Subject: Wheeled robot that changes its width

We survey the insides of large buildings, and we build and maintain our own field equipment. We need an omnidirectional wheeled robot made of two links, hinged together as a V that opens and closes while it drives. We will build two a year.

Driving straight, it must fit through a 900 mm clear doorway. In open halls it should spread until its outermost driven wheels stand at least 1.1 m apart. It carries 10 kg of instruments on one link, reaches 1 m/s and has 240 W of continuous power at the wheels. It works on smooth, dry indoor floors and on ramps of up to 1:12.

One technician lifts it out of the van, so keep it under 25 kg without instruments. It also has to pass under benches with 650 mm of clear height. People will bump into it: allow for 150 N sideways at the outer end of a link, including when the V is fully open or fully closed.

It carries our stereo depth camera (90 x 25 x 25 mm, two M3 holes 45 mm apart in the back, USB-C in one end) at least 450 mm above the floor. We set its tilt by hand, 25 degrees up and down. The robot must report its own shape to a laptop over USB as it moves: the angle of the V and the direction of its driven wheels.

One button must stop all the drives without relying on software. Our batteries are 25.2 V lithium, and they should charge in place from our 29.4 V, 2 A chargers.

We change instruments and electronics between jobs, so everything should be within reach of ordinary hand tools. Cost matters in a middling way: sound bearings and motors, but no money spent on looks.

---

**Loads to design for**

At the brief's limits, robot and instruments weigh 35 kg. A 1:12 ramp then asks for 35 × 9.81 × 0.083 = 28.5 N. The 150 N bump is the hard case: it bends the steering pivots, and at the ends of the V's travel it works on the hinge through a whole link.

**Decisions**

1. **Links of 550 mm, opening from 55 to 120 degrees.** Closed, the steering axes stand 2 × 550 × sin 27.5° = 508 mm apart. That leaves 45 mm between the circles swept by the turning wheel units. Open, they stand 2 × 550 × sin 60° = 953 mm apart. Links of 450 mm would bring the outermost wheels only 985 mm apart at 120 degrees, which is too little.

2. **A two-wheel unit under each outer end, its free pivot ahead of the axle.** Equal wheel speeds move the pivot ahead; a difference moves it sideways. Two pivots with two directions each give travel, sideways motion, yaw and opening from four motors. A single steered wheel at each end also needs four motors, but must turn before it can move sideways. The pivot stands 108 mm ahead of the axle, close to half the 206 mm track, so it moves about as fast sideways as ahead.

3. **Hub motors, without gears.** A geared motor would add a reducer, wheel bearings and a bracket. The bought 190 mm wheel gives 5 N m rated and 10 N m peak; the ramp needs 28.5 × 0.095 / 4 = 0.68 N m per wheel. The price is mass: four motors weigh about 12 kg. Each axle's flat is clamped under a 4 mm aluminium deck by a milled cap, with a 6 mm plate above. The flat's shoulder meets the deck's edge and sets the track. A 1 mm gap between cap and deck ensures that the screws always squeeze the axle.

4. **An unpowered apex with two stop posts.** A motor here would have to hold 150 × 0.55 = 82 N m, and the wheels already set the angle. Two 12 mm steel posts in polyurethane buffers, one for each end of travel, meet the same upper rail, with levers about the axis of 68 mm closed and 59 mm open. The open one takes 82 / 0.059 = 1.4 kN. With a lever of at most 12.5 mm above the housing, that is under 105 MPa, less than half the 235 MPa at which mild steel yields. A single post for both ends would have a lever of only 40 mm and take 2.1 kN.

5. **Links of paired slotted profile, one passing over the other.** Closed tube would be stiffer, but every change of instrument would need new holes. Two 20 mm rails of 6063-T6, 80 mm apart, take nuts anywhere. With 10 kg at mid-span they see 13.5 N m / (2 × 750 mm³) = 9 MPa. One rail carrying all of the 82 N m would see 110 MPa, below the alloy's proof stress of 170 MPa. The upper link clears the lower by 4 mm. Short riser rails under its outer end let both wheel units be the same height.

6. **Two 6202 bearings, 20 mm apart, in every pivot.** A 150 N force at the floor acts 230 mm below the upper steering bearing, so the lower one takes 150 × 230 / 20 = 1.7 kN. At the apex stop, the upper bearing takes about 1,540 × 29 / 20 = 2.2 kN. The static rating is 3.75 kN. A boss rising between the rails houses the stack without lifting the link. The 303 stainless spindle, 15 mm with a 7 mm bore, sees 31 N m / 316 mm³ = 100 MPa, against a proof stress of at least 190 MPa.

7. **A sprung ball under each steering axis.** The V stops at 120 degrees, where the axles lie 550 × cos 60° − 108 = 167 mm ahead of the apex; at 150 degrees it would be only 34 mm. Hard braking can still tip the robot forward. A caster behind the apex cannot stop that; balls 108 mm ahead of the axles can. Fixed balls would lift the tyres at the foot of a ramp, where they rise 108 / 12 = 9 mm. The legs therefore slide 12 mm against springs of 37 N as fitted and 54 N at full travel.

8. **A battery in each wheel unit.** Two motors can draw 30 A, and a small slip ring carries 5 A. With a 25.2 V, 2.8 Ah pack under each deck, only the 2 A charging pair and the stop loop cross the endless pivot. They run through the hollow spindle and column. The stop button has one normally closed contact for each unit's relay. A press or a broken wire parts the drivers from the pack and lays 1 ohm across them, which brakes the turning motors.

9. **Three encoders.** The slip ring occupies the steering axis, so equal gears, module 1.5 with 35 teeth, turn an encoder 52.5 mm beside it. At the apex the axis is free, and a coupling drives the encoder directly. A counter and a USB hub lead to the laptop. The apex turns only 65 degrees, so its cables cross in a loop.

10. **Camera on a profile mast.** Uprights of 200 mm put the lenses 527 mm up. One screw clamps the tilt, which stops at 30 degrees each way.

**Making two a year**

No piece justifies a mould.
- Profiles: sawn square and anodised.
- Decks, backing plates and bearing retainers: laser-cut. The deck's dowel hole and slot are milled in one set-up.
- Bearing blocks, apex housing and axle caps: milled 6061-T6. Both bearings of a pivot enter from one side, so their seat is cut in one set-up.
- Columns, spindles, apex shaft and leg guides: turned; the steel seats are ground.
- Brackets, gears, tray, yoke and camera case: printed PETG, solid where loaded, with metal inserts for small screws.
- Bought: motors, drivers, encoders, slip rings, bearings, casters, corner brackets.

**Assembly and service**

1. Press the bearings into the blocks and housing, with the loose spacers between them; close the seats with the retainers.
2. Slide the nuts into the rails and bolt on the blocks.
3. Screw the apex housing up between the lower rails, then push the buffers onto their posts. Each buffer overhangs a rail, so it cannot go on first.
4. Build yoke, mast, tray and camera on the upper link; join the links with the apex nut.
5. Add coupling, apex encoder and caster.
6. Build each wheel unit, push its spindle through its block, and fit nut, gear, encoder and slip ring.

Once its leads are off, a wheel comes away by four screws and their lock nuts, a battery by four screws from below.

**Check against the brief**

- Doorway, 900 mm: met. 508 + 2 × 136 = 780 mm over the motors; the left charging plug hangs slightly farther out.
- Stance, 1.1 m: met at 120 degrees, 2 × 550 × sin 60° + 206 = 1,159 mm.
- Speed, 1 m/s: met, 115 rpm gives 1.14 m/s.
- Power, 240 W: met by the motors' rating, 4 × 5 N m × 12.04 rad/s = 241 W. The two packs hold 2 × 25.2 × 2.8 = 141 Wh, so full power lasts 35 minutes at the very most.
- Payload, 10 kg: the rails hold it. Stability near full opening is to be tested: one outer tyre goes light there, and an emergency stop may nod the robot by about 7 degrees, to the end of the legs' travel. The stop also cuts the motors that set the V's angle; the open post then keeps it from spreading past 120 degrees. The tyre loads must be worked out before the test; if a tyre lifts, the open post must move in to 110 degrees, which still gives 2 × 550 × sin 55° + 206 = 1,107 mm. To stay within the housing, the post's lever must then shrink to 44 mm, so a bump loads it with 82 / 0.044 = 1.9 kN, and the yoke must be tested for that.
- Ramp, 1:12: missed. The torque is enough, grip is to be tested. Empty, the inner tyres go light at the ramp's foot, so it must be taken rolling; softer leg springs must be worked out against the nod, so that it can also start there. There is no holding brake: parked on a slope, the robot creeps. Every driven wheel must get a spring-applied brake that the stop circuit holds off, for at least 2 × 0.68 = 1.36 N m, as two light tyres leave the ramp to the other two; the four must weigh less than 2 kg in all. Which brake, and how it seats on a hub motor, has to be worked out.
- Mass, 25 kg: to be weighed with the brakes on. The estimate is 20.5 to 23 kg without them, and 23 + 2 = 25 kg would leave nothing to spare.
- Height, 650 mm: met, 550 mm at the worst tilt.
- Bump, 150 N: rails, bearings, spindle and posts hold. The printed yoke, riser plates and caster carrier are to be tested, with 1,540 N / (12 × 5 mm) = 26 MPa on the yoke's centring hole. Any that yields or cracks must be milled from 6061-T6 instead.
- Camera fit, height and tilt: met, with two M3 screws 45 mm apart, an opening for the USB-C plug, 527 mm and 30 degrees. It looks along the middle of the V only at 86 degrees, and is (120 − 86) / 2 = 17 degrees off at 120.
- Shape over USB: met once the incremental encoders are zeroed after switching on, with up to 0.65 degrees of gear play in the steering reading.
- Stop button and charging in place: met by the circuit; to be proved with the wheels raised. Staying halted once the button is released rests on firmware, which must be proved too.
- Access by hand tools: met for instruments and electronics. Pivot bearings, spindles and dowels are press fits and need a press.
- Cost: not costed; the bought parts and milled pieces have yet to be priced.

One more weak spot: the ball housings clear the floor by 3 mm, so door sills are out; whether the doorways have any must still be asked of the buyer. Friction in the clamp alone keeps a wheel from sliding outward, but it is enough: four M5 screws at 2.5 N m press with about 4 × 2.5 / (0.2 × 0.005) = 10 kN, which at a friction of 0.15 holds 1.5 kN against the 150 N bump.

The wheel brakes and the softer springs are not yet in the model that follows. The robot must not be released until both are in and tested together, as both add to the nod.

design.py (build123d, millimetres) builds the pieces and their assembly, and ends with product, the parts list, where each made piece names the folder of its shop programs. Its other words: bodies: what moves as one, the first standing still; joins: how the copies of a body hold; joints: a tree, each at 0 in the pose drawn; stops: copies that meet at the end of a range; couples: gears, screws, belts and cables; rolls: how it runs on the floor; springs: their two ends; cables: drawn only; order: each copy with the way it comes from, and how far; show: about six seconds of the product at work; along: threaded on before the wire is fixed; carries: the load of its use; yearly: how many are made in a year; spec: the ratings, loads, sizes and flows of such a product; drives: what moves each axis; tools: tool points with their payload. Part 1 of 3:

FILE: design.py
"""Omnidirectional robot: two hinged links, each riding on a free-swivelling differential drive module."""
import math
from collections import defaultdict
from contextlib import contextmanager

from build123d import *


# ---- Axes. A link's x runs from the apex to its module; a module's y runs back from its steering axis.
LINK = 550
OPENING, OPENING_LEAST, OPENING_MOST = 86, 55, 120  # fully closed, the tyres' sweeps stay 45 apart; fully open, the axles lie 167 ahead of the apex
LOWER_HEADING = -135
TRACK, OFFSET = 206, 108
WHEEL_R, TYRE_W = 95, 48

# ---- Slotted profile, 20 series: slot 6, core hole 4.2, M5 slot nuts
RAIL, RAIL_EDGE, CORE_D = 20, 1, 4.2
EDGE_BREAK = 0.3  # on the sawn ends
SLOT_W, SLOT_LIP, SLOT_INNER, SLOT_DEPTH = 6, 2, 12, 6
RAIL_Y, RAIL_TAIL, RAIL_NOSE = 40, 110, 30
RAIL_L = RAIL_TAIL + LINK + RAIL_NOSE
RAIL_IN, RAIL_OUT = RAIL_Y - RAIL / 2, RAIL_Y + RAIL / 2
CORNER_W, CORNER_T, CORNER_HOLE = 17, 3, 12
CLEAR = {3: 3.4, 4: 4.5, 5: 5.5}
INSERT_L = {3: 4, 4: 6}
PLAY = 0.3  # round what sits in a printed pocket
PLATE_T = 5  # printed plate under an M5 x 10 screw
PUSH_FIT = 0.2  # round what locates in a printed hole, or on a printed spigot
DOWEL, DOWEL_PRESS, DOWEL_PLAY = (4, 12), 0.02, 0.02  # in reamed holes
DOWEL_SLOT_L = 6  # a dowel that only clocks stands in a slot, which points at what locates the piece

# ---- Hub motor, z outward along its axle
AXLE_D, AXLE_FLAT, AXLE_FLAT_L, AXLE_END, AXLE_BORE = 16, 7, 38, -71, 9.5
RIM_R, SEAT_R, DRUM_R, FACE_R, FACE_Z, COVER_Z = 67, 64, 55.5, 53, 33, -20
STATOR_R, STACK_Z, STATOR_TEETH, TOOTH_W, MAGNETS = 49.3, (-10, 15), 27, 5, 30
COVER_SCREWS, COVER_SCREW_R, SPOKES = 6, 60, 5
INBOARD_BEARING_Z, OUTBOARD_BEARING_Z = -22, 16
TREAD_BLOCKS, TREAD_DEPTH, TREAD_GROOVE, TREAD_ZIGZAG, CROWN_H = 24, 1.6, 1.4, (6, 9.5), 19

# ---- Drive module
DECK_W, DECK_Y, DECK_T, DECK_Z = 140, (-48, 222), 4, WHEEL_R + AXLE_FLAT
DECK_TOP = DECK_Z + DECK_T
DECK_BORE, CABLE_SLOT, GROMMET_WALL = 20, (56, 20), 1.5
CAP_X, CAP_L, CAP_W, CAP_H, CAP_GAP, CAP_PITCH, BACKING_T = 53, 30, 36, 22, 1, (18, 24), 6
COLUMN_D, COLUMN_H, FLANGE_D, FLANGE_T, FLANGE_HOLE_R = 35, 95, 70, 10, 27
PILOT_D, PILOT_H, SHANK_D, SHANK_L, COLUMN_WAY_D, COLUMN_WAY_Z = DECK_BORE - 0.3, 3, 16, 24, 10, 168
COLUMN_DOWEL_ANGLE = 60
BRACKET_W, BRACKET_FRONT, BRACKET_H, EAR_W, EAR_H, EAR_T, EAR_HOLE_Z = 72, -42, 16, 21, 41, 5, 32
LEG_Z, LEG_TOP, LEG_TRAVEL, PEG_Z = 15, 85, 12, 77  # the leg's top
GUIDE_D, GUIDE_END, GUIDE_BORE, GUIDE_COLLAR_D, GUIDE_SHANK_L = 12, 36, 9, 19, 16
SPRING_D, SPRING_WIRE, SPRING_COILS, SPRING_Z, SPRING_L, SPRING_FREE = 8.5, 1.1, 26, 22, 50, 76  # 37 N as fitted, 54 N at full travel
RED_BODY, RED_BODY_Z, RED_STEM_D, RED_FOOT_D, RED_FOOT_T, BLACK_BODY = 42, 58, 18, 36, 6, 36
BALL_D, BALL_FLANGE_D, BALL_FLANGE_T, BALL_HOLE_R = 12, 34, 1.5, 13.5
RACK_W, RACK_Z, RACK_T, RACK_BAR, RACK_SIDE_X, FOOT_T = 124, 127, 5, 10, 47, 4
PILLAR_H, PILLAR_STUD, PCB_T = 16, 6, 1.6
PCB_Z = RACK_Z + RACK_T + PILLAR_H
BOARD, BOARD_PITCH, BOARD_Y = (72, 58), (64, 50), 73
DRIVER, DRIVER_PITCH, DRIVER_X, DRIVER_Y = (45, 63), (37, 55), 39.5, 153.5
DRIVER_TERMINAL_Y, DRIVER_SOCKET = 22, (7.5, -24)
SIGNAL_PLUGS, SLIP_PLUG, LINK_PLUG = {"left": (-32, 10), "right": (32, 10)}, (-11, 20), (9, 20)
POWER_BOARD, POWER_BOARD_PITCH, POWER_Y, POWER_LIFT = (100, 36), (92, 28), 205, 7
POWER_Z = DECK_TOP + POWER_LIFT
BATTERY_PLUG, POWER_PLUGS, COIL_PLUG, MAIN_FUSE = (-44, 0), {"left": (29, 4), "right": (45, 4)}, (-34, -13), (-24, 4)
BATTERY_PLUG_H, BATTERY_PITCH, POWER_PLUG_H, POWER_PITCH, SIGNAL_PLUG_H, SIGNAL_PITCH = 24, 7.2, 17, 5, 10, 2.5  # XT60, XT30 and JST XH
BATTERY, BATTERY_Y, PAD_T, CRADLE_WALL, CRADLE_PITCH = (132, 69, 28), 175, 2, 2, (50, 84)  # seven 18650 cells abreast, their protection board on top

# ---- Pivots: in each, two 6202 bearings 20 apart on spacers, clamped by an M14 x 1 nut
JOURNAL_D, BEARING_D, BEARING_W, SPACER_T, COLLAR_D, COLLAR_H, LIP_D, LIP_T = 15, 35, 11, 9, 20, 3, 30, 2
SEAT_D, SEAT_DEPTH = BEARING_D - 0.02, 2 * BEARING_W + SPACER_T  # N7
BOSS_D, BOSS_TOP = 46, SEAT_DEPTH + LIP_T
NUT_D, NUT_PITCH, NUT_H, RELIEF_D, RELIEF_W, LEAD_IN = 14, 1, 7, 12.4, 2, 0.5
JOURNAL_L = SEAT_DEPTH - 0.7
RETAINER_D, RETAINER_T, RETAINER_HOLE_R = 50, 1.5, 21
BLOCK_L, BLOCK_T, BLOCK_SCREW_X, BLOCK_SINK = 110, 22, (20, -70), 7
COLUMN_TOP = DECK_TOP + COLUMN_H
BLOCK_Z = COLUMN_TOP + COLLAR_H
LOWER_Z, LINK_GAP = BLOCK_Z + BLOCK_T, 4
UPPER_Z = LOWER_Z + RAIL + LINK_GAP
UPPER_TOP = UPPER_Z + RAIL
RISER_PLATE_T = 3

# ---- Steering sensors
MODULE, TEETH, PRESSURE_ANGLE, BACKLASH = 1.5, 35, 20, 0.3
GEAR_CENTRES = MODULE * TEETH
GEAR_Z, GEAR_HUB_D, GEAR_HUB_H, GEAR_W, GEAR_BOSS_D, GEAR_BOSS_H = 243, 44, 8, 16, 20, 7
GEAR_SEAT_D, GEAR_FLAT, SPINDLE_BORE, SPINDLE_TOP = 12, 5.2, 7, 270
BRIDGE_W, BRIDGE_NOSE, BRIDGE_H, BRIDGE_T, BRIDGE_LEG, BRIDGE_FOOT, BRIDGE_SCREW_IN = 56, 35, 55, 6, 10, 10, 3
BRIDGE_TOP = LOWER_Z + BRIDGE_H
ENCODER_D, ENCODER_H, ENCODER_PILOT, ENCODER_HOLE_R, ENCODER_TURN = 40, 39, (20, 5), 15, 150  # E6B2 mounting face
ENCODER_SHAFT_D, ENCODER_SHAFT_L, ENCODER_FLAT, ENCODER_OUTLET = 6, 20, 2.5, (27, 33)
SLIP_D, SLIP_H, SLIP_FLANGE_D, SLIP_FLANGE_T, SLIP_HOLE_R = 22, 41, 44, 2.5, 17.5
SLIP_STUB_D, SLIP_STUB_L, SLEEVE_D, SLEEVE_L, SLIP_SINK, SLIP_SCREW_ANGLES = 6, 18, 8.2, 8, 1, (30, 150)  # stub, sleeve and recess
SLIP_Z = BRIDGE_TOP - SLIP_SINK
STOP_PLUG, STOP_PLUG_AT = (16, 6, 5), (-29, 24)

# ---- Apex
HOUSING_L, HOUSING_Z, HOUSING_SCREW_X = 80, LOWER_Z - PLATE_T, 14
APEX_FLANGE_D, APEX_FLANGE_T, APEX_FLANGE_Z, APEX_HOLE_R, APEX_DOWEL_R, APEX_PILOT = 54, 6, 256, 17, 20, (12, 5)
APEX_THREAD_END, APEX_STUB_END = 212, 199
STOP_PIN, STOP_PIN_PRESS, BUFFER_BORE, BUFFER_D, EAR_FILLET = (12, 40), 0.03, 11.5, 25, 9
BUFFER_Z = LOWER_Z + RAIL  # the buffer overhangs a lower rail, stands on it and ends flush with its post
BUFFER_L = HOUSING_Z + STOP_PIN[1] - BUFFER_Z
STOP_OFF = RAIL_OUT + BUFFER_D / 2
STOP_LEVERS = {OPENING_LEAST: -68, OPENING_MOST: 59}  # the upper link's far rail meets a post at each end of the range, this far along it from the apex
YOKE_X, YOKE_L, YOKE_SIDE_PITCH, YOKE_TOP_PITCH = -3, 52, 28, 36
YOKE_SLEEVE, WASHER_M4 = (4.3, 7, 8), (4.3, 9, 0.8)  # bore, outside, length
COUPLING_D, COUPLING_L, COUPLING_HUB, COUPLING_Z, COUPLING_SCREW_Z = 19, 24, 8, 183, (4, 20)  # each shaft ends with its hub, clear of the beam
TABLE_Z, TABLE_T, TABLE_LEG, TABLE_LEG_X, TABLE_WAIST = 171, 4, 12, 33, 44
SPIGOT_SEAT, SPIGOT_H = (9, 2.5), 2
CARRIER_X, CARRIER, CARRIER_Z, CARRIER_T, SOCKET_H, SOCKET_SCREW_Z = -78, (64, 120), 132, 7, 36, 20
POST_L = LOWER_Z - CARRIER_Z - CARRIER_T
CASTER_R, CASTER_W, CASTER_TRAIL, CASTER_PITCH, CASTER_PLATE_T, CASTER_TURN = 50, 32, 35, 48, 2.5, -18

# ---- Mast, camera and electronics on the upper link
MAST_X, MAST_H, ARM_L = -60, 200, 150
MAST_TOP = UPPER_TOP + MAST_H
SADDLE_X, SADDLE_L, SADDLE_PITCH, WELL_L, WELL_H, WELL_WALL, LID_T, LID_PITCH = 46, 60, 40, 38, 26, 3, 4, 48
TILT_SENSOR, TILT_PITCH = (24, 26, 8), 16
PEDESTAL_W, PEDESTAL_H, CLEVIS_W, CLEVIS_Z, TILT_Z, KEY_H = 14, 31, 26, 15, 24, 2
CAMERA_TILT, TONGUE_R, CLEVIS_FLOOR, CHEEK_CHAMFER = 30, 5.5, 6, 4  # tilt each way; the floor lies this far under the pivot
CAMERA, CAMERA_Z, CAMERA_PITCH, CAMERA_USB_Y = (90, 25, 25), 527, 45, 5  # RealSense D435
USB_C_TONGUE, USB_C_GRIP = (6.6, 2.4, 8.2), (7, 22, 12)  # angled plug
CASE, CASE_FRONT, BEZEL_T, WINDOW, BEZEL_PITCH = (102, 28, 40), -13, 3, (84, 20), (93, 31)
CAMERA_GLASS, LENSES = (82, 18), ((-32.5, 9), (-11.5, 12), (17.5, 9), (32.5, 4))
HUB, HUB_X, HUB_Z, HUB_WALL, HUB_TAB, HUB_SCREW_PITCH, HUB_PORT_PITCH = (32, 20, 72), -65, 410, 3, 120, 100, 18
STOP_X, STOP_Z, STOP_H, STOP_W, STOP_HOLE, STOP_SCREW_Z, STOP_CONTACTS = -115, 440, 36, 42, 22.3, 430, (30, 36)  # 22 mm stop button behind the mast
TRAY_X, TRAY_W, TRAY_Z, TRAY_T, TRAY_BAR_H, TRAY_NOSE, TRAY_SCREW_X = (24, 200), 106, 285, 4, 11, 11, (40, 205)
TRAY_TOP = TRAY_Z + TRAY_T
COUNTER, COUNTER_X, COUNTER_PITCH = (62, 108, 30), 59, 36
TERMINALS, TERMINALS_X, TERMINALS_PITCH, TERMINALS_FOOT = (104, 92), 148, (94, 82), 4.4
BLOCK_WAYS, BLOCK_PITCH, TERMINAL_BLOCK_AT = 16, 5, ((4, -22), (4, 22))
BLOCK_ENTRIES = {"lower": (11, 3.5), "upper": (0, 12)}  # how far each level's mouths lie out from the block's middle, and how high
JUMPER, JUMPER_AT = (5, 12, 9), (48, -10)
SHELF, SHELF_T, SHELF_PITCH, SHELF_POST_H = (52, 76), 3, (40, 52), 45
SHELF_Z = UPPER_TOP + PLATE_T + SHELF_POST_H
APEX_BOARD, APEX_PLUGS = (50, 62), {"tilt": (-19, 0), "encoders": (19, 0)}
SENSOR_PLUG_H, SENSOR_PITCH = 8, 2  # JST PH
APEX_PCB_Z = SHELF_Z + SHELF_T + PILLAR_H


# ---- Patterns
def polar(r, angle):
    return r * math.cos(math.radians(angle)), r * math.sin(math.radians(angle))


def ring_of(r, count, start=0):
    return [polar(r, start + 360 * k / count) for k in range(count)]


def grid(pitch, x=0, y=0):
    return [(x + i * pitch[0] / 2, y + j * pitch[1] / 2) for i in (-1, 1) for j in (-1, 1)]


def about(width, middle=0):
    return middle - width / 2, middle + width / 2


SIDES = (-1, 1)
FLANGE_HOLES = ring_of(FLANGE_HOLE_R, 6, 30)
BRACKET_HOLES = FLANGE_HOLES[3::2]
COLUMN_HOLES = [p for p in FLANGE_HOLES if p not in BRACKET_HOLES]
COLUMN_DOWELS = ring_of(FLANGE_HOLE_R, 2, COLUMN_DOWEL_ANGLE)
DECK_DOWEL_HOLE, DECK_DOWEL_SLOT = COLUMN_DOWELS
BALL_HOLES = ring_of(BALL_HOLE_R, 3, 90)
CAP_HOLES = [p for s in SIDES for p in grid(CAP_PITCH, s * CAP_X, OFFSET)]
BOARD_HOLES = grid(BOARD_PITCH, 0, BOARD_Y)
DRIVER_HOLES = [p for s in SIDES for p in grid(DRIVER_PITCH, s * DRIVER_X, DRIVER_Y)]
RACK_BARS_Y = sorted({y for _, y in BOARD_HOLES + DRIVER_HOLES})
RACK_FEET = [(s * (RACK_W - RACK_BAR) / 2, y + 12) for s in SIDES for y in (RACK_BARS_Y[0], RACK_BARS_Y[-1])]
CRADLE_HOLES = grid(CRADLE_PITCH, 0, BATTERY_Y)
POWER_HOLES = grid(POWER_BOARD_PITCH, 0, POWER_Y)
RETAINER_HOLES = ring_of(RETAINER_HOLE_R, 3, 90)
BLOCK_HOLES = [(x, s * RAIL_Y) for x in BLOCK_SCREW_X for s in SIDES]
BRIDGE_X = -GEAR_CENTRES - BRIDGE_NOSE, BRIDGE_NOSE
BRIDGE_LEGS = grid((BRIDGE_X[1] - BRIDGE_X[0] - BRIDGE_LEG, BRIDGE_W - BRIDGE_LEG), -GEAR_CENTRES / 2)
BRIDGE_FEET = grid((BRIDGE_X[1] - BRIDGE_X[0] - 2 * (BRIDGE_LEG + BRIDGE_SCREW_IN), BRIDGE_W - BRIDGE_LEG), -GEAR_CENTRES / 2)
HOUSING_HOLES = grid((2 * HOUSING_SCREW_X, 2 * RAIL_Y))
APEX_HOLES = ring_of(APEX_HOLE_R, 4, 45)
APEX_DOWELS = ring_of(APEX_DOWEL_R, 2, 90)
TABLE_LEGS = grid((2 * TABLE_LEG_X, 2 * RAIL_Y))
TABLE_SPIGOTS = TABLE_LEGS[::3]
YOKE_HOLES = grid((YOKE_TOP_PITCH, 2 * RAIL_Y), YOKE_X)
SADDLE_HOLES = grid((SADDLE_PITCH, 2 * RAIL_Y))
LID_HOLES = [(0, s * LID_PITCH / 2) for s in SIDES]
TILT_HOLES = [(s * TILT_PITCH / 2, 0) for s in SIDES]
TRAY_HOLES = [(x, s * RAIL_Y) for x in TRAY_SCREW_X for s in SIDES]
COUNTER_HOLES = [(0, s * COUNTER_PITCH / 2) for s in SIDES]
CAMERA_TURN = 90 - OPENING / 2  # the camera looks along the middle of the V

# ---- Features
CUT = Mode.SUBTRACT
ALONG_X, ALONG_Y = Plane.YZ, Plane(origin=(0, 0, 0), x_dir=(0, 0, 1), z_dir=(0, 1, 0))


def slab(xs, ys, zs, r=0, mode=Mode.ADD, on=Plane.XY):
    """A rectangle with corner radius r, extruded between two heights."""
    with BuildSketch(on.offset(min(zs))) as sketch:
        with Locations((sum(xs) / 2, sum(ys) / 2)):
            size = abs(xs[1] - xs[0]), abs(ys[1] - ys[0])
            RectangleRounded(*size, r) if r else Rectangle(*size)
    extrude(sketch.sketch, abs(zs[1] - zs[0]), dir=on.z_dir, mode=mode)


def prism(corners, zs, mode=Mode.ADD, on=Plane.XY):
    with BuildSketch(on.offset(min(zs))) as sketch:
        Polygon(*corners, align=None)
    extrude(sketch.sketch, abs(zs[1] - zs[0]), dir=on.z_dir, mode=mode)


def stadium(size, zs, mode=Mode.ADD, on=Plane.XY):
    with BuildSketch(on.offset(min(zs))) as sketch:
        SlotOverall(*size)
    extrude(sketch.sketch, abs(zs[1] - zs[0]), dir=on.z_dir, mode=mode)


def dowel_slots(width, zs, at):
    """Each lies along its radius from the origin."""
    with BuildSketch(Plane.XY.offset(min(zs))) as sketch:
        for x, y in at:
            with Locations((x, y)):
                SlotOverall(DOWEL_SLOT_L, width, math.degrees(math.atan2(y, x)))
    extrude(sketch.sketch, abs(zs[1] - zs[0]), dir=(0, 0, 1), mode=CUT)


def hexagon(across_flats, zs, mode=Mode.ADD):
    prism(ring_of(across_flats / math.sqrt(3), 6), zs, mode)


def bosses(d, zs, at=((0, 0),), mode=Mode.ADD, on=Plane.XY):
    with BuildSketch(on.offset(min(zs))) as sketch:
        with Locations(*at):
            Circle(d / 2)
    extrude(sketch.sketch, abs(zs[1] - zs[0]), dir=on.z_dir, mode=mode)


def holes(d, zs, at=((0, 0),), on=Plane.XY):
    bosses(d, zs, at, CUT, on)


def insert_holes(m, face, way, at, on=Plane.XY, depth=None):
    """Seats for heat-set inserts, with room for the screw's tip behind them."""
    holes(m + 1, (face, face + way * INSERT_L[m]), at, on)
    holes(CLEAR[m], (face, face + way * (depth or INSERT_L[m] + 3)), at, on)


def turned(profile, mode=Mode.ADD):
    """A profile of (radius, z), revolved about z."""
    with BuildSketch(Plane.XZ) as sketch:
        Polygon(*profile, align=None)
    revolve(sketch.sketch, Axis.Z, mode=mode)


def make_tube(bore, d, length):
    with BuildPart() as tube:
        bosses(d, (0, length))
        holes(bore, (0, length))
    return tube.part


# ---- Profiles
def profile_outline():
    """One side of the section with its slot, repeated four times."""
    half, lip, floor = RAIL / 2, RAIL / 2 - SLOT_LIP, RAIL / 2 - SLOT_DEPTH
    flank = [(half, half - RAIL_EDGE / 2), (half, SLOT_W / 2), (lip, SLOT_W / 2), (lip, SLOT_INNER / 2), (lip - 1, SLOT_INNER / 2), (floor, floor - 1)]
    side = [(x, -y) for x, y in flank] + flank[::-1]
    return [(x * c - y * s, x * s + y * c) for c, s in ((1, 0), (0, 1), (-1, 0), (0, -1)) for x, y in side]


def make_profile(length):
    with BuildPart() as profile:
        prism(profile_outline(), (0, length))
        holes(CORE_D, (0, length))
    return profile.part


def make_rail():
    """The outer edges of both ends are chamfered; the shorter profiles are tumbled instead."""
    with BuildPart() as rail:
        slab(about(RAIL), about(RAIL), (0, RAIL_L))
        chamfer(rail.edges().filter_by(Plane.XY), EDGE_BREAK)
        add(make_profile(RAIL_L), mode=Mode.INTERSECT)
    return rail.part


def make_riser_rail():
    return make_profile(BLOCK_L)


def make_mast_upright():
    return make_profile(MAST_H)


def make_mast_arm():
    return make_profile(ARM_L)


def make_carrier_post():
    return make_profile(POST_L)


# ---- Drive module
DECK_CLEARANCE_HOLES = {CLEAR[4]: COLUMN_HOLES, CLEAR[5]: CAP_HOLES, DECK_BORE: [(0, 0)]}
DECK_TAPPED_HOLES = {4: RACK_FEET + CRADLE_HOLES, 3: POWER_HOLES}
DECK_CORNER, DECK_REAR_CORNER = 1, 15  # the rear corners stay inside the tyres' sweep


def make_deck():
    """One dowel locates the column in a round hole; the other clocks it in a slot."""
    with BuildPart() as deck:
        slab(about(DECK_W), DECK_Y, (0, DECK_T))
        fillet(deck.edges().filter_by(Axis.Z).group_by(Axis.Y)[-1], DECK_REAR_CORNER)
        fillet(deck.edges().filter_by(Axis.Z).group_by(Axis.Y)[0], DECK_CORNER)
        stadium(CABLE_SLOT, (0, DECK_T), CUT, Plane(origin=(0, OFFSET, 0)))
        for d, at in {**DECK_CLEARANCE_HOLES, **DECK_TAPPED_HOLES}.items():
            holes(d, (0, DECK_T), at)
        holes(DOWEL[0] + DOWEL_PLAY, (0, DECK_T), [DECK_DOWEL_HOLE])
        dowel_slots(DOWEL[0] + DOWEL_PLAY, (0, DECK_T), [DECK_DOWEL_SLOT])
    return deck.part


CAP_AXLE_Z, CAP_GROOVE = CAP_GAP - AXLE_FLAT, AXLE_D + 0.04


def make_axle_cap():
    """Presses the axle's flat against the deck, whose edge the flat's shoulder meets. CAP_GAP stays open; the screws take 2.5 N m."""
    with BuildPart() as cap:
        slab(about(CAP_L), about(CAP_W), (-CAP_H, 0))
        holes(CAP_GROOVE, about(CAP_L), [(0, CAP_AXLE_Z + (CAP_GROOVE - AXLE_D) / 2)], ALONG_X)
        slab(about(CAP_L), about(CAP_GROOVE), (CAP_AXLE_Z + (CAP_GROOVE - AXLE_D) / 2, 0), mode=CUT)
        holes(CLEAR[5], (-CAP_H, 0), grid(CAP_PITCH))
    return cap.part


BACKING_CORNER = 2


def make_backing_plate():
    """Keeps the deck flat over the axle"""
    with BuildPart() as plate:
        slab(about(CAP_L), about(CAP_W), (0, BACKING_T), BACKING_CORNER)
        holes(CLEAR[5], (0, BACKING_T), grid(CAP_PITCH))
    return plate.part


def column_outside():
    c, r, f, p = LEAD_IN, COLUMN_D / 2, FLANGE_D / 2, PILOT_D / 2
    return [(r - c, COLUMN_H), (r, COLUMN_H - c), (r, FLANGE_T), (f - c, FLANGE_T), (f, FLANGE_T - c), (f, c), (f - c, 0), (p, 0), (p, c - PILOT_H), (p - c, -PILOT_H)]


def column_inside():
    """One reamed bore, H7: the seats of spindle and leg guide, and the cable way between them."""
    c, r = LEAD_IN, SHANK_D / 2
    return [(r + c, COLUMN_H), (r, COLUMN_H - c), (r, c - PILOT_H), (r + c, -PILOT_H)]


def make_column():
    with BuildPart() as column:
        turned(column_outside() + column_inside()[::-1])
        holes(4, (0, FLANGE_T), FLANGE_HOLES)
        holes(DOWEL[0] - DOWEL_PRESS, (0, FLANGE_T), COLUMN_DOWELS)
        holes(COLUMN_WAY_D, (0, COLUMN_D), [(COLUMN_WAY_Z - DECK_TOP, 0)], ALONG_Y)
    return column.part


PRESS = 0.04  # ground shank in a reamed bore
SPINDLE_RELIEF_Z = COLLAR_H + JOURNAL_L
SPINDLE_SEAT_Z, SPINDLE_END = GEAR_Z - COLUMN_TOP, SPINDLE_TOP - COLUMN_TOP


def spindle_outside():
    """From the top end down; z = 0 is the face that stops on the column."""
    c, seat, nut, journal, collar, shank = LEAD_IN, GEAR_SEAT_D / 2, NUT_D / 2, JOURNAL_D / 2, COLLAR_D / 2, (SHANK_D + PRESS) / 2
    relief = SPINDLE_RELIEF_Z
    return [(seat - c, SPINDLE_END), (seat, SPINDLE_END - c), (seat, SPINDLE_SEAT_Z), (nut - c, SPINDLE_SEAT_Z), (nut, SPINDLE_SEAT_Z - c),
            (nut, relief + RELIEF_W), (RELIEF_D / 2, relief + RELIEF_W), (RELIEF_D / 2, relief), (journal - c, relief), (journal, relief - c),
            (journal, COLLAR_H), (collar, COLLAR_H), (collar, 0), (shank, 0), (shank, 1 - SHANK_L), (shank - c, -SHANK_L)]


def spindle_inside():
    """From the top end down: lead-in, seat and shoulder for the slip ring's sleeve, then the cable way."""
    c, seat, way, shoulder = LEAD_IN, SLEEVE_D / 2, SPINDLE_BORE / 2, SPINDLE_END - SLEEVE_L
    return [(seat + c, SPINDLE_END), (seat, SPINDLE_END - c), (seat, shoulder), (way, shoulder), (way, -SHANK_L)]


def make_spindle():
    with BuildPart() as spindle:
        turned(spindle_outside() + spindle_inside()[::-1])
        slab((GEAR_FLAT, NUT_D), about(NUT_D), (SPINDLE_SEAT_Z, SPINDLE_END), mode=CUT)
    return spindle.part


def make_front_bracket():
    """Lies over the front half of the column's flange; its two ears carry nothing."""
    with BuildPart() as bracket:
        slab(about(BRACKET_W), (BRACKET_FRONT, -4), (0, BRACKET_H))
        ears = [s * (BRACKET_W - EAR_W) / 2 for s in SIDES]
        for x in ears:
            slab(about(EAR_W, x), (BRACKET_FRONT, BRACKET_FRONT + EAR_T), (0, EAR_H))
        holes(CLEAR[4], (-BRACKET_FRONT - EAR_T, -BRACKET_FRONT), [(x, EAR_HOLE_Z) for x in ears], Plane.XZ)
        holes(FLANGE_D + 2 * PLAY, (0, FLANGE_T))
        holes(COLUMN_D + 2, (0, BRACKET_H))
        holes(CLEAR[4], (0, BRACKET_H), FLANGE_HOLES[3:])
    return bracket.part


GUIDE_SEAT_Z, GUIDE_COLLAR_Z = DECK_TOP - PILOT_H, LEG_TOP + LEG_TRAVEL
PEG_D = 7  # the head of an M4 cap screw


def guide_outside():
    """From the top end down. The collar stops on the column's pilot, and the leg stops on the collar."""
    c, shank, collar, r, top = LEAD_IN, (SHANK_D + PRESS) / 2, GUIDE_COLLAR_D / 2, GUIDE_D / 2, GUIDE_SEAT_Z + GUIDE_SHANK_L
    return [(shank - c, top), (shank, top - 1), (shank, GUIDE_SEAT_Z), (collar, GUIDE_SEAT_Z), (collar, GUIDE_COLLAR_Z), (r, GUIDE_COLLAR_Z), (r, GUIDE_END + 1), (r - c, GUIDE_END)]


def make_leg_guide():
    outside = guide_outside()
    with BuildPart() as guide:
        turned([(0, outside[0][1]), *outside, (0, GUIDE_END)])
        holes(GUIDE_BORE, (GUIDE_END, SPRING_Z + SPRING_L))
        holes(4, about(GUIDE_D), [(PEG_Z, 0)], ALONG_Y)
    return guide.part


def make_leg_spring():
    return make_tube(SPRING_D - 2 * SPRING_WIRE, SPRING_D, SPRING_L)


LEG_BORE = GUIDE_D + PLAY


def leg_fittings():
    """Guide bore, ball caster seats and, at the back, the slot by which the leg hangs on its peg; alike on both legs."""
    r, width, length = LEG_BORE / 2, PEG_D + PLAY, LEG_TRAVEL + PEG_D + 1
    turned([(0, SPRING_Z), (r, SPRING_Z), (r, LEG_TOP - LEAD_IN), (r + LEAD_IN, LEG_TOP), (0, LEG_TOP)], CUT)
    stadium((length, width), (0, RED_BODY), CUT, ALONG_Y.shift_origin((0, 0, PEG_Z + (PEG_D - length) / 2)))
    insert_holes(3, LEG_Z, 1, BALL_HOLES)


def make_red_leg():
    with BuildPart() as leg:
        slab(about(RED_BODY), about(RED_BODY), (RED_BODY_Z, LEG_TOP), 6)
        fillet(leg.edges().group_by(Axis.Z)[0], 4)
        bosses(RED_STEM_D, (LEG_Z, RED_BODY_Z))
        fillet(leg.edges().filter_by(GeomType.CIRCLE).filter_by(lambda e: e.is_closed).sort_by(Axis.Z)[-1], 3)
        turned([(0, LEG_Z), (RED_FOOT_D / 2, LEG_Z), (RED_FOOT_D / 2, LEG_Z + RED_FOOT_T - 1), (RED_FOOT_D / 2 - 1, LEG_Z + RED_FOOT_T), (0, LEG_Z + RED_FOOT_T)])
        leg_fittings()
    return leg.part


def make_black_leg():
    """Eight-sided."""
    with BuildPart() as leg:
        prism(ring_of(BLACK_BODY / 2 / math.cos(math.pi / 8), 8, 22.5), (LEG_Z, LEG_TOP))
        leg_fittings()
    return leg.part


def make_rack():
    top = RACK_Z + RACK_T
    with BuildPart() as rack:
        for y in RACK_BARS_Y:
            slab(about(RACK_W), about(RACK_BAR, y), (RACK_Z, top))
        for s in SIDES:
            slab(about(RACK_BAR, s * RACK_SIDE_X), (RACK_BARS_Y[0], RACK_BARS_Y[-1]), (RACK_Z, top))
        for (x, y), bar in zip(RACK_FEET, (RACK_BARS_Y[0], RACK_BARS_Y[-1]) * 2):
            slab(about(RACK_BAR, x), about(RACK_BAR, bar), (DECK_TOP, RACK_Z))
            slab(about(RACK_BAR, x), (bar, y + RACK_BAR / 2), (DECK_TOP, DECK_TOP + FOOT_T))
        holes(CLEAR[4], (DECK_TOP, DECK_TOP + FOOT_T), RACK_FEET)
        insert_holes(3, top, -1, BOARD_HOLES + DRIVER_HOLES)
    return rack.part


CRADLE_H, CRADLE_EAR_H = BATTERY[2] + PAD_T + CRADLE_WALL, 21


def make_battery_cradle():
    """Holds the pack against a foam pad under the deck"""
    room = BATTERY[0] + 2 * PLAY, BATTERY[1] + 2 * PLAY
    with BuildPart() as cradle:
        slab(about(room[0] + 2 * CRADLE_WALL), about(room[1] + 2 * CRADLE_WALL), (0, CRADLE_H), 3)
        for s in SIDES:
            slab(about(10, s * CRADLE_PITCH[0] / 2), about(CRADLE_PITCH[1] + 10), (CRADLE_H - CRADLE_EAR_H, CRADLE_H), 4)
        slab(about(room[0]), about(room[1]), (CRADLE_WALL, CRADLE_H), 1, CUT)
        slab(about(20), (-room[1], 0), (6, CRADLE_H), mode=CUT)
        holes(CLEAR[4], (0, CRADLE_H), grid(CRADLE_PITCH))
    return cradle.part


def make_board(size, pitch):
    with BuildPart() as board:
        slab(about(size[0]), about(size[1]), (0, PCB_T))
        holes(3.2, (0, PCB_T), grid(pitch))
    return board.part


def make_module_board():
    return make_board(BOARD, BOARD_PITCH)


def make_power_board():
    """Carries the fuses, the stop relay and the brake resistor behind the drivers"""
    with BuildPart() as board:
        add(make_board(POWER_BOARD, POWER_BOARD_PITCH))
        holes(4.5, (0, PCB_T), [(BATTERY_PLUG[0], pin) for pin in about(BATTERY_PITCH, BATTERY_PLUG[1])])  # XT60 pins
        holes(1.8, (0, PCB_T), [(x, pin) for x, y in POWER_PLUGS.values() for pin in about(POWER_PITCH, y)])  # XT30 pins
        holes(2.4, (0, PCB_T), [MAIN_FUSE])  # the fuse holder's peg
    return board.part


def make_apex_board():
    return make_board(APEX_BOARD, SHELF_PITCH)


# ---- Pivots
TAP_DEPTH, SINK_D = 8, 10


def bearing_seat():
    """The seat runs up into a boss between the rails. Both bearings go in from below against one lip; the retainer closes the seat."""
    r = SEAT_D / 2
    bosses(BOSS_D, (BLOCK_T, BOSS_TOP))
    turned([(0, 0), (r + LEAD_IN, 0), (r, LEAD_IN), (r, SEAT_DEPTH), (LIP_D / 2, SEAT_DEPTH), (LIP_D / 2, BOSS_TOP), (0, BOSS_TOP)], CUT)
    tapped_m3(0, 1, RETAINER_HOLES)


def tapped_m3(face, way, at):
    holes(3, (face, face + way * TAP_DEPTH), at)
    holes(2.5, (face, face + way * (TAP_DEPTH + 2)), at)


BLOCK_X = RAIL_NOSE - BLOCK_L, RAIL_NOSE


def make_bearing_block():
    with BuildPart() as block:
        slab(BLOCK_X, about(2 * RAIL_OUT), (0, BLOCK_T))
        bearing_seat()
        holes(CLEAR[5], (0, BLOCK_T), BLOCK_HOLES)
        holes(SINK_D, (0, BLOCK_SINK), BLOCK_HOLES)
        tapped_m3(BLOCK_T, -1, BRIDGE_FEET)
    return block.part


def make_bearing_retainer():
    with BuildPart() as retainer:
        bosses(RETAINER_D, (0, RETAINER_T))
        holes(LIP_D, (0, RETAINER_T))
        holes(CLEAR[3], (0, RETAINER_T), RETAINER_HOLES)
    return retainer.part


INNER_SPACER, OUTER_SPACER = (JOURNAL_D + 0.1, COLLAR_D), (LIP_D, BEARING_D - 0.1)


def make_inner_spacer():
    return make_tube(*INNER_SPACER, SPACER_T)


def make_outer_spacer():
    return make_tube(*OUTER_SPACER, SPACER_T)


HOUSING_X, HOUSING_W = (-RAIL_TAIL, HOUSING_L / 2), 2 * RAIL_IN - 0.4
STOPS_AT = [polar(math.hypot(lever, STOP_OFF), end + math.degrees(math.atan2(STOP_OFF, lever))) for end, lever in STOP_LEVERS.items()]


def make_apex_housing():
    """Lies between the lower rails, flush with their ends, and hangs on two ears, which locate the encoder table; its tail carries the stop posts."""
    with BuildPart() as housing:
        with BuildSketch() as plan:
            Rectangle(HOUSING_L, 2 * RAIL_OUT)
            with Locations((sum(HOUSING_X) / 2, 0)):
                Rectangle(HOUSING_X[1] - HOUSING_X[0], HOUSING_W)
            fillet(plan.vertices().group_by(Axis.X)[1].sort_by(Axis.Y)[1:3], EAR_FILLET)
        extrude(amount=PLATE_T)
        slab(HOUSING_X, about(HOUSING_W), (0, BLOCK_T))
        bearing_seat()
        holes(CLEAR[5], (0, PLATE_T), HOUSING_HOLES + TABLE_LEGS)
        holes(SPIGOT_SEAT[0], (0, SPIGOT_SEAT[1]), TABLE_SPIGOTS)
        holes(STOP_PIN[0] - STOP_PIN_PRESS, (0, BLOCK_T), STOPS_AT)
    return housing.part


APEX_COLLAR_Z = HOUSING_Z + SEAT_DEPTH
APEX_RELIEF_Z = APEX_COLLAR_Z - JOURNAL_L
APEX_FLANGE_TOP = APEX_FLANGE_Z + APEX_FLANGE_T


def apex_shaft_outside():
    """From the encoder stub up to the pilot."""
    c, stub, nut, journal, collar, flange, pilot = LEAD_IN, ENCODER_SHAFT_D / 2, NUT_D / 2, JOURNAL_D / 2, COLLAR_D / 2, APEX_FLANGE_D / 2, APEX_PILOT[0] / 2
    relief, top = APEX_RELIEF_Z, APEX_FLANGE_TOP + APEX_PILOT[1]
    return [(stub - c, APEX_STUB_END), (stub, APEX_STUB_END + c), (stub, APEX_THREAD_END), (nut - c, APEX_THREAD_END), (nut, APEX_THREAD_END + c),
            (nut, relief - RELIEF_W), (RELIEF_D / 2, relief - RELIEF_W), (RELIEF_D / 2, relief), (journal - c, relief), (journal, relief + c),
            (journal, APEX_COLLAR_Z), (collar, APEX_COLLAR_Z), (collar, APEX_FLANGE_Z), (flange - c, APEX_FLANGE_Z), (flange, APEX_FLANGE_Z + c),
            (flange, APEX_FLANGE_TOP - c), (flange - c, APEX_FLANGE_TOP), (pilot, APEX_FLANGE_TOP), (pilot, top - c), (pilot - c, top)]


def make_apex_shaft():
    outside = apex_shaft_outside()
    with BuildPart() as shaft:
        turned([(0, outside[0][1]), *outside, (0, outside[-1][1])])
        holes(4, (APEX_FLANGE_Z, APEX_FLANGE_TOP), APEX_HOLES)
        holes(DOWEL[0] - DOWEL_PRESS, (APEX_FLANGE_Z, APEX_FLANGE_TOP), APEX_DOWELS)
    return shaft.part


YOKE_SIDE_X, YOKE_SEAT_Z = about(YOKE_SIDE_PITCH, YOKE_X), APEX_FLANGE_TOP + YOKE_SLEEVE[2]


def make_yoke():
    """Wraps both upper rails and stands on the apex shaft's flange, centred by its pilot and clocked by two dowels in slots; its screws tighten on metal sleeves."""
    xs, top, outer = about(YOKE_L, YOKE_X), UPPER_TOP + PLATE_T, RAIL_OUT + PLATE_T
    with BuildPart() as yoke:
        slab(xs, about(2 * outer), (UPPER_TOP, top))
        slab(xs, about(2 * (RAIL_IN - PLAY)), (APEX_FLANGE_TOP, top))
        for s in SIDES:
            slab(xs, (s * RAIL_OUT, s * outer), (UPPER_Z, top))
            holes(CLEAR[5], (s * RAIL_OUT, s * outer), [(UPPER_Z + RAIL / 2, x) for x in YOKE_SIDE_X], ALONG_Y)
        holes(CLEAR[5], (UPPER_TOP, top), YOKE_HOLES)
        holes(APEX_PILOT[0] + PUSH_FIT, (APEX_FLANGE_TOP, top))
        dowel_slots(DOWEL[0] + PUSH_FIT, (APEX_FLANGE_TOP, YOKE_SEAT_Z), APEX_DOWELS)
        holes(YOKE_SLEEVE[1] + PUSH_FIT, (APEX_FLANGE_TOP, top), APEX_HOLES)
        holes(WASHER_M4[1] + 1, (YOKE_SEAT_Z, top), APEX_HOLES)
        insert_holes(3, top, -1, grid(SHELF_PITCH, YOKE_X))
    return yoke.part


def encoder_seat(x, zs, turn=0):
    holes(ENCODER_PILOT[0] + PLAY, zs, [(x, 0)])
    holes(CLEAR[3], zs, [(x + u, v) for u, v in ring_of(ENCODER_HOLE_R, 3, turn)])


def make_encoder_table():
    """Hangs under the apex housing's ears; two spigots in them hold the encoder on the axis."""
    plate = TABLE_Z, TABLE_Z + TABLE_T
    with BuildPart() as table:
        slab(about(TABLE_WAIST), about(2 * RAIL_Y + TABLE_LEG), plate)
        for s in SIDES:
            slab(about(2 * TABLE_LEG_X + TABLE_LEG), about(TABLE_LEG, s * RAIL_Y), plate)
        for x, y in TABLE_LEGS:
            slab(about(TABLE_LEG, x), about(TABLE_LEG, y), (TABLE_Z, HOUSING_Z))
        bosses(SPIGOT_SEAT[0] - PUSH_FIT, (HOUSING_Z, HOUSING_Z + SPIGOT_H), TABLE_SPIGOTS)
        holes(CLEAR[5], (TABLE_Z, LOWER_Z), TABLE_LEGS)
        encoder_seat(0, plate, 90)
    return table.part


def make_caster_carrier():
    top = CARRIER_T + SOCKET_H
    with BuildPart() as carrier:
        slab(about(CARRIER[0]), about(CARRIER[1]), (0, CARRIER_T), 1)
        for s in SIDES:
            slab(about(RAIL + 2 * PLATE_T), about(RAIL + 2 * PLATE_T, s * RAIL_Y), (0, top), 1)
            slab((-RAIL / 2 - PLAY, RAIL / 2), about(RAIL + 2 * PLAY, s * RAIL_Y), (CARRIER_T, top), mode=CUT)
            holes(CLEAR[5], (0, RAIL), [(s * RAIL_Y, CARRIER_T + SOCKET_SCREW_Z)], ALONG_X)
        holes(CLEAR[5], (0, CARRIER_T), grid((CASTER_PITCH, CASTER_PITCH)))
    return carrier.part


def make_riser_plate():
    """Ties the upper rail to its riser; the tongue between them carries the weight."""
    with BuildPart() as plate:
        slab(about(RAIL), about(2 * RAIL + LINK_GAP), (0, RISER_PLATE_T), 1)
        slab(about(RAIL), about(LINK_GAP), (1 - RAIL, 0))
        holes(CLEAR[5], (0, RISER_PLATE_T), [(0, y) for y in about(RAIL + LINK_GAP)])
    return plate.part


# ---- Steering sensors
def make_sensor_bridge():
    plate = BRIDGE_H - BRIDGE_T, BRIDGE_H
    with BuildPart() as bridge:
        slab(BRIDGE_X, about(BRIDGE_W), plate)
        for x, y in BRIDGE_LEGS:
            foot = x - math.copysign((BRIDGE_LEG + BRIDGE_FOOT) / 2, x)
            slab(about(BRIDGE_LEG, x), about(BRIDGE_LEG, y), (0, BRIDGE_H))
            slab(about(BRIDGE_FOOT, foot), about(BRIDGE_LEG, y), (0, FOOT_T))
            slab(about(BRIDGE_FOOT, foot), about(BRIDGE_LEG, y + math.copysign(1.5, y)), plate, mode=CUT)  # way for the driver
        holes(CLEAR[3], (0, FOOT_T), BRIDGE_FEET)
        for x in (0, -GEAR_CENTRES):  # the feet pass the gears
            holes(MODULE * (TEETH + 2) + 1, (0, FOOT_T), [(x, 0)])
        encoder_seat(-GEAR_CENTRES, plate, ENCODER_TURN)
        holes(2 * SLIP_STUB_D, plate)
        holes(SLIP_FLANGE_D + PUSH_FIT, (BRIDGE_H - SLIP_SINK, BRIDGE_H))  # centres the slip ring
        insert_holes(3, BRIDGE_H - SLIP_SINK, -1, [polar(SLIP_HOLE_R, s * a) for s in SIDES for a in SLIP_SCREW_ANGLES], depth=BRIDGE_T)
    return bridge.part


def gear_outline():
    """Involute teeth, the first one on +x."""
    pitch = MODULE * TEETH / 2
    base, root, tip = pitch * math.cos(math.radians(PRESSURE_ANGLE)), pitch - 1.25 * MODULE, pitch + MODULE
    involute = lambda r: math.tan(math.acos(base / r)) - math.acos(base / r)
    half = lambda r: math.degrees((math.pi * MODULE - BACKLASH) / (4 * pitch) + involute(pitch) - involute(max(r, base)))
    radii = root, pitch, tip
    with BuildSketch() as outline:
        with BuildLine():
            for k in range(TEETH):
                middle = 360 * k / TEETH
                rising, falling = ([polar(r, middle + s * half(r)) for r in radii] for s in SIDES)
                ThreePointArc(*rising)
                Line(rising[-1], falling[-1])
                ThreePointArc(*falling[::-1])
                Line(falling[0], polar(root, middle + 360 / TEETH - half(root)))
        make_face()
    return outline.sketch


GEAR_TOP = GEAR_HUB_H + GEAR_W
STEERING_GEAR_SCREW = GEAR_FLAT + 12, GEAR_HUB_H / 2  # radius of the set screw's outer end, and its height
ENCODER_GEAR_SCREW = ENCODER_FLAT + 6, GEAR_TOP + GEAR_BOSS_H / 2


def make_gear(shaft_d, flat, screw, boss):
    with BuildPart() as gear:
        extrude(gear_outline().moved(Pos(Z=GEAR_HUB_H)), GEAR_W, dir=(0, 0, 1))
        bosses(GEAR_HUB_D, (0, GEAR_HUB_H))
        if boss:
            bosses(GEAR_BOSS_D, (GEAR_TOP, GEAR_TOP + boss))
        with BuildSketch() as bore:
            Circle(shaft_d / 2 + 0.1)
            with Locations((flat + 0.1, 0)):
                Rectangle(shaft_d, shaft_d, align=(Align.MIN, Align.CENTER), mode=CUT)
        extrude(amount=GEAR_TOP + boss, mode=CUT)
        outer, z = screw
        holes(CLEAR[3], (0, outer), [(0, z)], ALONG_X)
        holes(4, (outer - INSERT_L[3], GEAR_HUB_D / 2), [(0, z)], ALONG_X)
    return gear.part


def make_steering_gear():
    return make_gear(GEAR_SEAT_D, GEAR_FLAT, STEERING_GEAR_SCREW, 0)


def make_encoder_gear():
    return make_gear(ENCODER_SHAFT_D, ENCODER_FLAT, ENCODER_GEAR_SCREW, GEAR_BOSS_H)


# ---- Mast head and electronics mounts
def make_saddle():
    """Spans the two arms; the well under it houses the tilt sensor. z = 0 is the arms' top."""
    width = 2 * (RAIL_IN - PLAY)
    with BuildPart() as saddle:
        slab(about(SADDLE_L), about(2 * RAIL_OUT), (0, PLATE_T), 1)
        slab(about(WELL_L), about(width), (-WELL_H, 0))
        slab(about(WELL_L - 2 * WELL_WALL), about(LID_PITCH - 10), (-WELL_H, 0), 2, CUT)
        slab((-WELL_L, 0), about(8), (-WELL_H, 8 - WELL_H), mode=CUT)  # cable notch
        insert_holes(3, -WELL_H, 1, LID_HOLES)
        holes(CLEAR[5], (0, PLATE_T), SADDLE_HOLES)
        holes(CLEAR[4], (0, PLATE_T))
        key = about(PEDESTAL_W + PLAY)
        slab(key, key, (PLATE_T - KEY_H, PLATE_T), mode=CUT, on=Plane.XY.rotated((0, 0, CAMERA_TURN)))
    return saddle.part


def make_sensor_lid():
    with BuildPart() as lid:
        slab(about(WELL_L), about(2 * (RAIL_IN - PLAY)), (0, LID_T), 1)
        holes(CLEAR[3], (0, LID_T), LID_HOLES + TILT_HOLES)
    return lid.part


def make_pedestal():
    """A square post keyed into the saddle, with a clevis that clamps the camera's tilt."""
    with BuildPart() as pedestal:
        slab(about(PEDESTAL_W), about(PEDESTAL_W), (-KEY_H, CLEVIS_Z))
        post, clevis = PEDESTAL_W / 2, CLEVIS_W / 2
        prism([(-post, CLEVIS_Z - 2), (post, CLEVIS_Z - 2), (clevis, CLEVIS_Z + 2), (clevis, PEDESTAL_H), (-clevis, PEDESTAL_H), (-clevis, CLEVIS_Z + 2)], about(PEDESTAL_W), on=Plane.XZ)
        chamfer(pedestal.edges().filter_by(Axis.X).group_by(Axis.Z)[-1], CHEEK_CHAMFER)
        slab(about(PEDESTAL_W), about(PEDESTAL_W), (TILT_Z - CLEVIS_FLOOR, PEDESTAL_H), mode=CUT)
        holes(CLEAR[4], about(CLEVIS_W), [(0, TILT_Z)], ALONG_X)
        insert_holes(4, -KEY_H, 1, [(0, 0)], depth=9)
    return pedestal.part


TILT_DROP = CAMERA_Z - (MAST_TOP + PLATE_T + TILT_Z)
CASE_BACK, CAMERA_BACK = CASE_FRONT + CASE[1], CASE_FRONT + CAMERA[1]
CAMERA_HOLES = [(x, 0) for x in about(CAMERA_PITCH)]


def tongue_outline():
    """Round about the pivot. Its two flanks meet the edges of the clevis floor at the ends of the tilt."""
    edge = Vector(PEDESTAL_W / 2, CLEVIS_FLOOR)
    flank = CAMERA_TILT + math.degrees(math.atan2(edge.X, edge.Y) - math.acos(TONGUE_R / edge.length))
    on_flank = lambda y: (y, abs(y) * math.tan(math.radians(flank)) - TONGUE_R / math.cos(math.radians(flank)))
    front, top = -2 * TONGUE_R, TILT_DROP - CASE[2] / 2
    with BuildSketch() as outline:
        with BuildLine():
            start, end = (polar(TONGUE_R, s * flank - 90) for s in SIDES)
            ThreePointArc(start, (0, -TONGUE_R), end)
            Polyline(end, on_flank(CASE_BACK), (CASE_BACK, top), (front, top), on_flank(front), start)
        make_face()
    return outline.sketch


def make_camera_case():
    with BuildPart() as case:
        slab(about(CASE[0]), about(CASE[2]), (-CASE_BACK, -CASE_FRONT), 1, on=Plane.XZ)
        extrude(ALONG_X.shift_origin((0, 0, -TILT_DROP)) * tongue_outline(), (PEDESTAL_W - PUSH_FIT) / 2, both=True)
        holes(CLEAR[4], about(PEDESTAL_W), [(0, -TILT_DROP)], ALONG_X)
        stadium((CAMERA[0] + 2 * PLAY, CAMERA[2] + 2 * PLAY), (-CAMERA_BACK, -CASE_FRONT), CUT, Plane.XZ)
        holes(CLEAR[3], (-CASE_BACK, 0), CAMERA_HOLES, Plane.XZ)
        half, eaves = USB_C_GRIP[2] / 2 + 1, CAMERA_USB_Y - 4  # way for the plug, gabled to print without supports
        prism([(CASE_BACK, half), (eaves, half), (eaves - half, 0), (eaves, -half), (CASE_BACK, -half)], (CAMERA[0] / 2 - 3, CASE[0]), CUT, ALONG_X)
        insert_holes(3, -CASE_FRONT, -1, grid(BEZEL_PITCH), Plane.XZ)
    return case.part


def make_camera_bezel():
    with BuildPart() as bezel:
        slab(about(CASE[0]), about(CASE[2]), (0, BEZEL_T), 1)
        stadium(WINDOW, (0, BEZEL_T), CUT)
        holes(CLEAR[3], (0, BEZEL_T), grid(BEZEL_PITCH))
    return bezel.part


HUB_HOLES = [(MAST_X - HUB_X, z) for z in about(HUB_SCREW_PITCH)]

def make_hub_holder():
    """A pocket that shuts the USB hub against the mast; z = 0 lies on the upright."""
    room = HUB[0] + 2 * PLAY, HUB[2] + 2 * PLAY
    with BuildPart() as holder:
        slab(about(RAIL, MAST_X - HUB_X), about(HUB_TAB), (0, PLATE_T), 1)
        slab(about(room[0] + 2 * HUB_WALL), about(room[1] + 2 * HUB_WALL), (0, HUB[1] + HUB_WALL), 1)
        slab(about(room[0]), about(room[1]), (0, HUB[1]), mode=CUT)
        slab((0, HUB[0]), about(3 * HUB_PORT_PITCH + 4), (0, HUB[1] - 3), mode=CUT)  # ports
        slab(about(6, -10), (-room[1] / 2 - HUB_WALL, 0), (0, HUB[1] - 3), mode=CUT)  # upstream lead
        holes(CLEAR[5], (0, PLATE_T), HUB_HOLES)
    return holder.part


MAST_BACK = MAST_X - RAIL / 2
STOP_SCREWS = [(s * RAIL_Y, STOP_SCREW_Z) for s in SIDES]


def make_stop_bracket():
    """Spans the backs of the uprights and holds the stop button clear of them."""
    zs, back = (STOP_Z - STOP_H, STOP_Z), STOP_X - STOP_W / 2
    with BuildPart() as bracket:
        slab((back, MAST_BACK), about(STOP_W), zs, 2)
        slab((MAST_BACK - PLATE_T, MAST_BACK), about(2 * RAIL_OUT), zs)
        slab((back + FOOT_T, MAST_BACK - PLATE_T), about(STOP_W - 2 * FOOT_T), (zs[0], STOP_Z - FOOT_T), mode=CUT)
        holes(STOP_HOLE, zs, [(STOP_X, 0)])
        holes(CLEAR[5], (MAST_BACK - PLATE_T, MAST_BACK), STOP_SCREWS, ALONG_X)
    return bracket.part


def make_tray():
    bar_top = UPPER_TOP + TRAY_BAR_H
    with BuildPart() as tray:
        slab(TRAY_X, about(TRAY_W), (TRAY_Z, TRAY_TOP), 1)
        for s in SIDES:
            slab((TRAY_X[0], TRAY_X[1] + TRAY_NOSE), (s * RAIL_IN, s * TRAY_W / 2), (UPPER_TOP, bar_top), 1)
            slab(TRAY_X, (s * RAIL_IN, s * (TRAY_W / 2 - 3)), (bar_top, TRAY_Z))
        holes(CLEAR[5], (UPPER_TOP, bar_top), TRAY_HOLES)
        holes(SINK_D + 1, (bar_top, TRAY_TOP), TRAY_HOLES)
        holes(CLEAR[3], (TRAY_Z, TRAY_TOP), [(COUNTER_X + x, y) for x, y in COUNTER_HOLES])
        insert_holes(3, TRAY_TOP, -1, grid(TERMINALS_PITCH, TERMINALS_X))
    return tray.part


def make_shelf():
    with BuildPart() as shelf:
        slab(about(SHELF[0]), about(SHELF[1]), (0, SHELF_T), 2)
        holes(CLEAR[3], (0, SHELF_T), grid(SHELF_PITCH))
    return shelf.part


# ---- Bought: the hub motor, part by part
def make_motor_axle():
    b = INBOARD_BEARING_Z
    with BuildPart() as axle:
        turned([(0, AXLE_END), (AXLE_D / 2, AXLE_END), (AXLE_D / 2, b - 7), (8.5, b - 7), (8.5, b + 10), (10, b + 10), (10, OUTBOARD_BEARING_Z - 2),
                (8, OUTBOARD_BEARING_Z - 2), (8, OUTBOARD_BEARING_Z), (6, OUTBOARD_BEARING_Z), (6, OUTBOARD_BEARING_Z + 8), (0, OUTBOARD_BEARING_Z + 8)])
        slab((AXLE_FLAT, AXLE_D), about(AXLE_D), (AXLE_END, AXLE_END + AXLE_FLAT_L), mode=CUT)
        holes(AXLE_BORE, (AXLE_END, -4))
        holes(7, (-AXLE_D, 0), [(0, -8)], ALONG_X)
    return axle.part


def make_motor_stator():
    with BuildPart() as stator:
        with BuildSketch(Plane.XY.offset(STACK_Z[0])):
            Circle(STATOR_R)
            Circle(STATOR_R - 2, mode=CUT)
            with PolarLocations(STATOR_R - 1, STATOR_TEETH, 180 / STATOR_TEETH):
                Rectangle(4, 2, mode=CUT)
            with PolarLocations(STATOR_R - 10, STATOR_TEETH):
                Rectangle(18, TOOTH_W)
            Circle(32)
            Circle(26, mode=CUT)
        extrude(amount=STACK_Z[1] - STACK_Z[0])
        turned([(10, -3), (13, -3), (13, 1), (26, 1), (26, 4), (13, 4), (13, 10), (10, 10)])
    return stator.part


COIL_R, COIL_Z = (33.5, 46), (STACK_Z[0] - 4, STACK_Z[1] + 4)


def make_motor_winding():
    with BuildPart() as coil:
        slab(about(7.6), COIL_Z, COIL_R, 3, on=ALONG_X)
        slab(about(TOOTH_W), STACK_Z, COIL_R, mode=CUT, on=ALONG_X)
    with BuildPart() as winding:
        turned([(31, COIL_Z[0] + 1), (34.5, COIL_Z[0] + 1), (34.5, STACK_Z[0] - 1), (31, STACK_Z[0] - 1)])
        with PolarLocations(0, STATOR_TEETH):
            add(coil.part)
    return winding.part


def make_motor_hall_board():
    with BuildPart() as board:
        with BuildSketch(Plane.XZ.rotated((0, 0, 140))):
            with Locations((sum(COIL_R) / 2 + 1, COIL_Z[0] - PCB_T / 2)):
                Rectangle(12, PCB_T)
        revolve(axis=Axis.Z, revolution_arc=80)
        with Locations((0, 0, COIL_Z[0] - PCB_T - 0.7)), PolarLocations(COIL_R[1] - 2, 3, 180 - 720 / STATOR_TEETH, 3 * 720 / STATOR_TEETH):
            Box(3, 4, 1.4)
    return board.part


def make_motor_magnets():
    with BuildPart() as ring:
        with BuildSketch(Plane.XY.offset(STACK_Z[0])):
            Circle(DRUM_R)
            Circle(STATOR_R + 0.5, mode=CUT)
            with PolarLocations(STATOR_R + 1.2, MAGNETS):
                Rectangle(4, 1, mode=CUT)
        extrude(amount=STACK_Z[1] - STACK_Z[0])
    return ring.part


def make_motor_shell():
    b, half = OUTBOARD_BEARING_Z, TYRE_W / 2
    with BuildPart() as shell:
        turned([(0, b + 10), (11, b + 10), (11, b + 8), (14, b + 8), (14, b), (18, b), (18, b + 9), (DRUM_R - 3, b + 9), (DRUM_R, b + 6), (DRUM_R, COVER_Z), (SEAT_R, COVER_Z),
                (SEAT_R, -COVER_Z), (RIM_R, -COVER_Z), (RIM_R, half), (RIM_R - 2, half + 1), (FACE_R, FACE_Z), (0, FACE_Z)])
        holes(4, (COVER_Z, COVER_Z + 10), ring_of(COVER_SCREW_R, COVER_SCREWS))
        with BuildSketch(Plane.XY.offset(FACE_Z)):  # sunk ground round five looped spokes
            Circle(FACE_R - 0.5)
            with BuildSketch(mode=Mode.PRIVATE) as loop:
                Polygon((8, -4), (48.5, -15), (48.5, 15), (8, 4), align=None)
                fillet(loop.vertices().group_by(Axis.X)[-1], 7)
            with BuildSketch(mode=Mode.PRIVATE) as eye:
                Polygon((16, -1.5), (44, -9.5), (44, 9.5), (16, 1.5), align=None)
                fillet(eye.vertices().group_by(Axis.X)[-1], 3.5)
            with PolarLocations(0, SPOKES):
                add(loop.sketch, mode=CUT)
                add(eye.sketch)
            Circle(13, mode=CUT)
            Circle(9)
        extrude(amount=-2.5, mode=CUT)
    return shell.part


def make_motor_cover():
    b, outer = INBOARD_BEARING_Z, COVER_Z - 4
    with BuildPart() as cover:
        turned([(14, b - 6), (18, b - 6), (26, outer), (RIM_R, outer), (RIM_R, COVER_Z), (DRUM_R, COVER_Z), (DRUM_R, COVER_Z + 2), (DRUM_R - 3, COVER_Z + 2),
                (DRUM_R - 3, COVER_Z), (21.5, COVER_Z), (21.5, b + 10), (17.5, b + 10), (17.5, b), (14, b)])
        holes(CLEAR[4], (outer, COVER_Z), ring_of(COVER_SCREW_R, COVER_SCREWS))
    return cover.part


def make_motor_screw():
    return make_button_screw(4, 12)
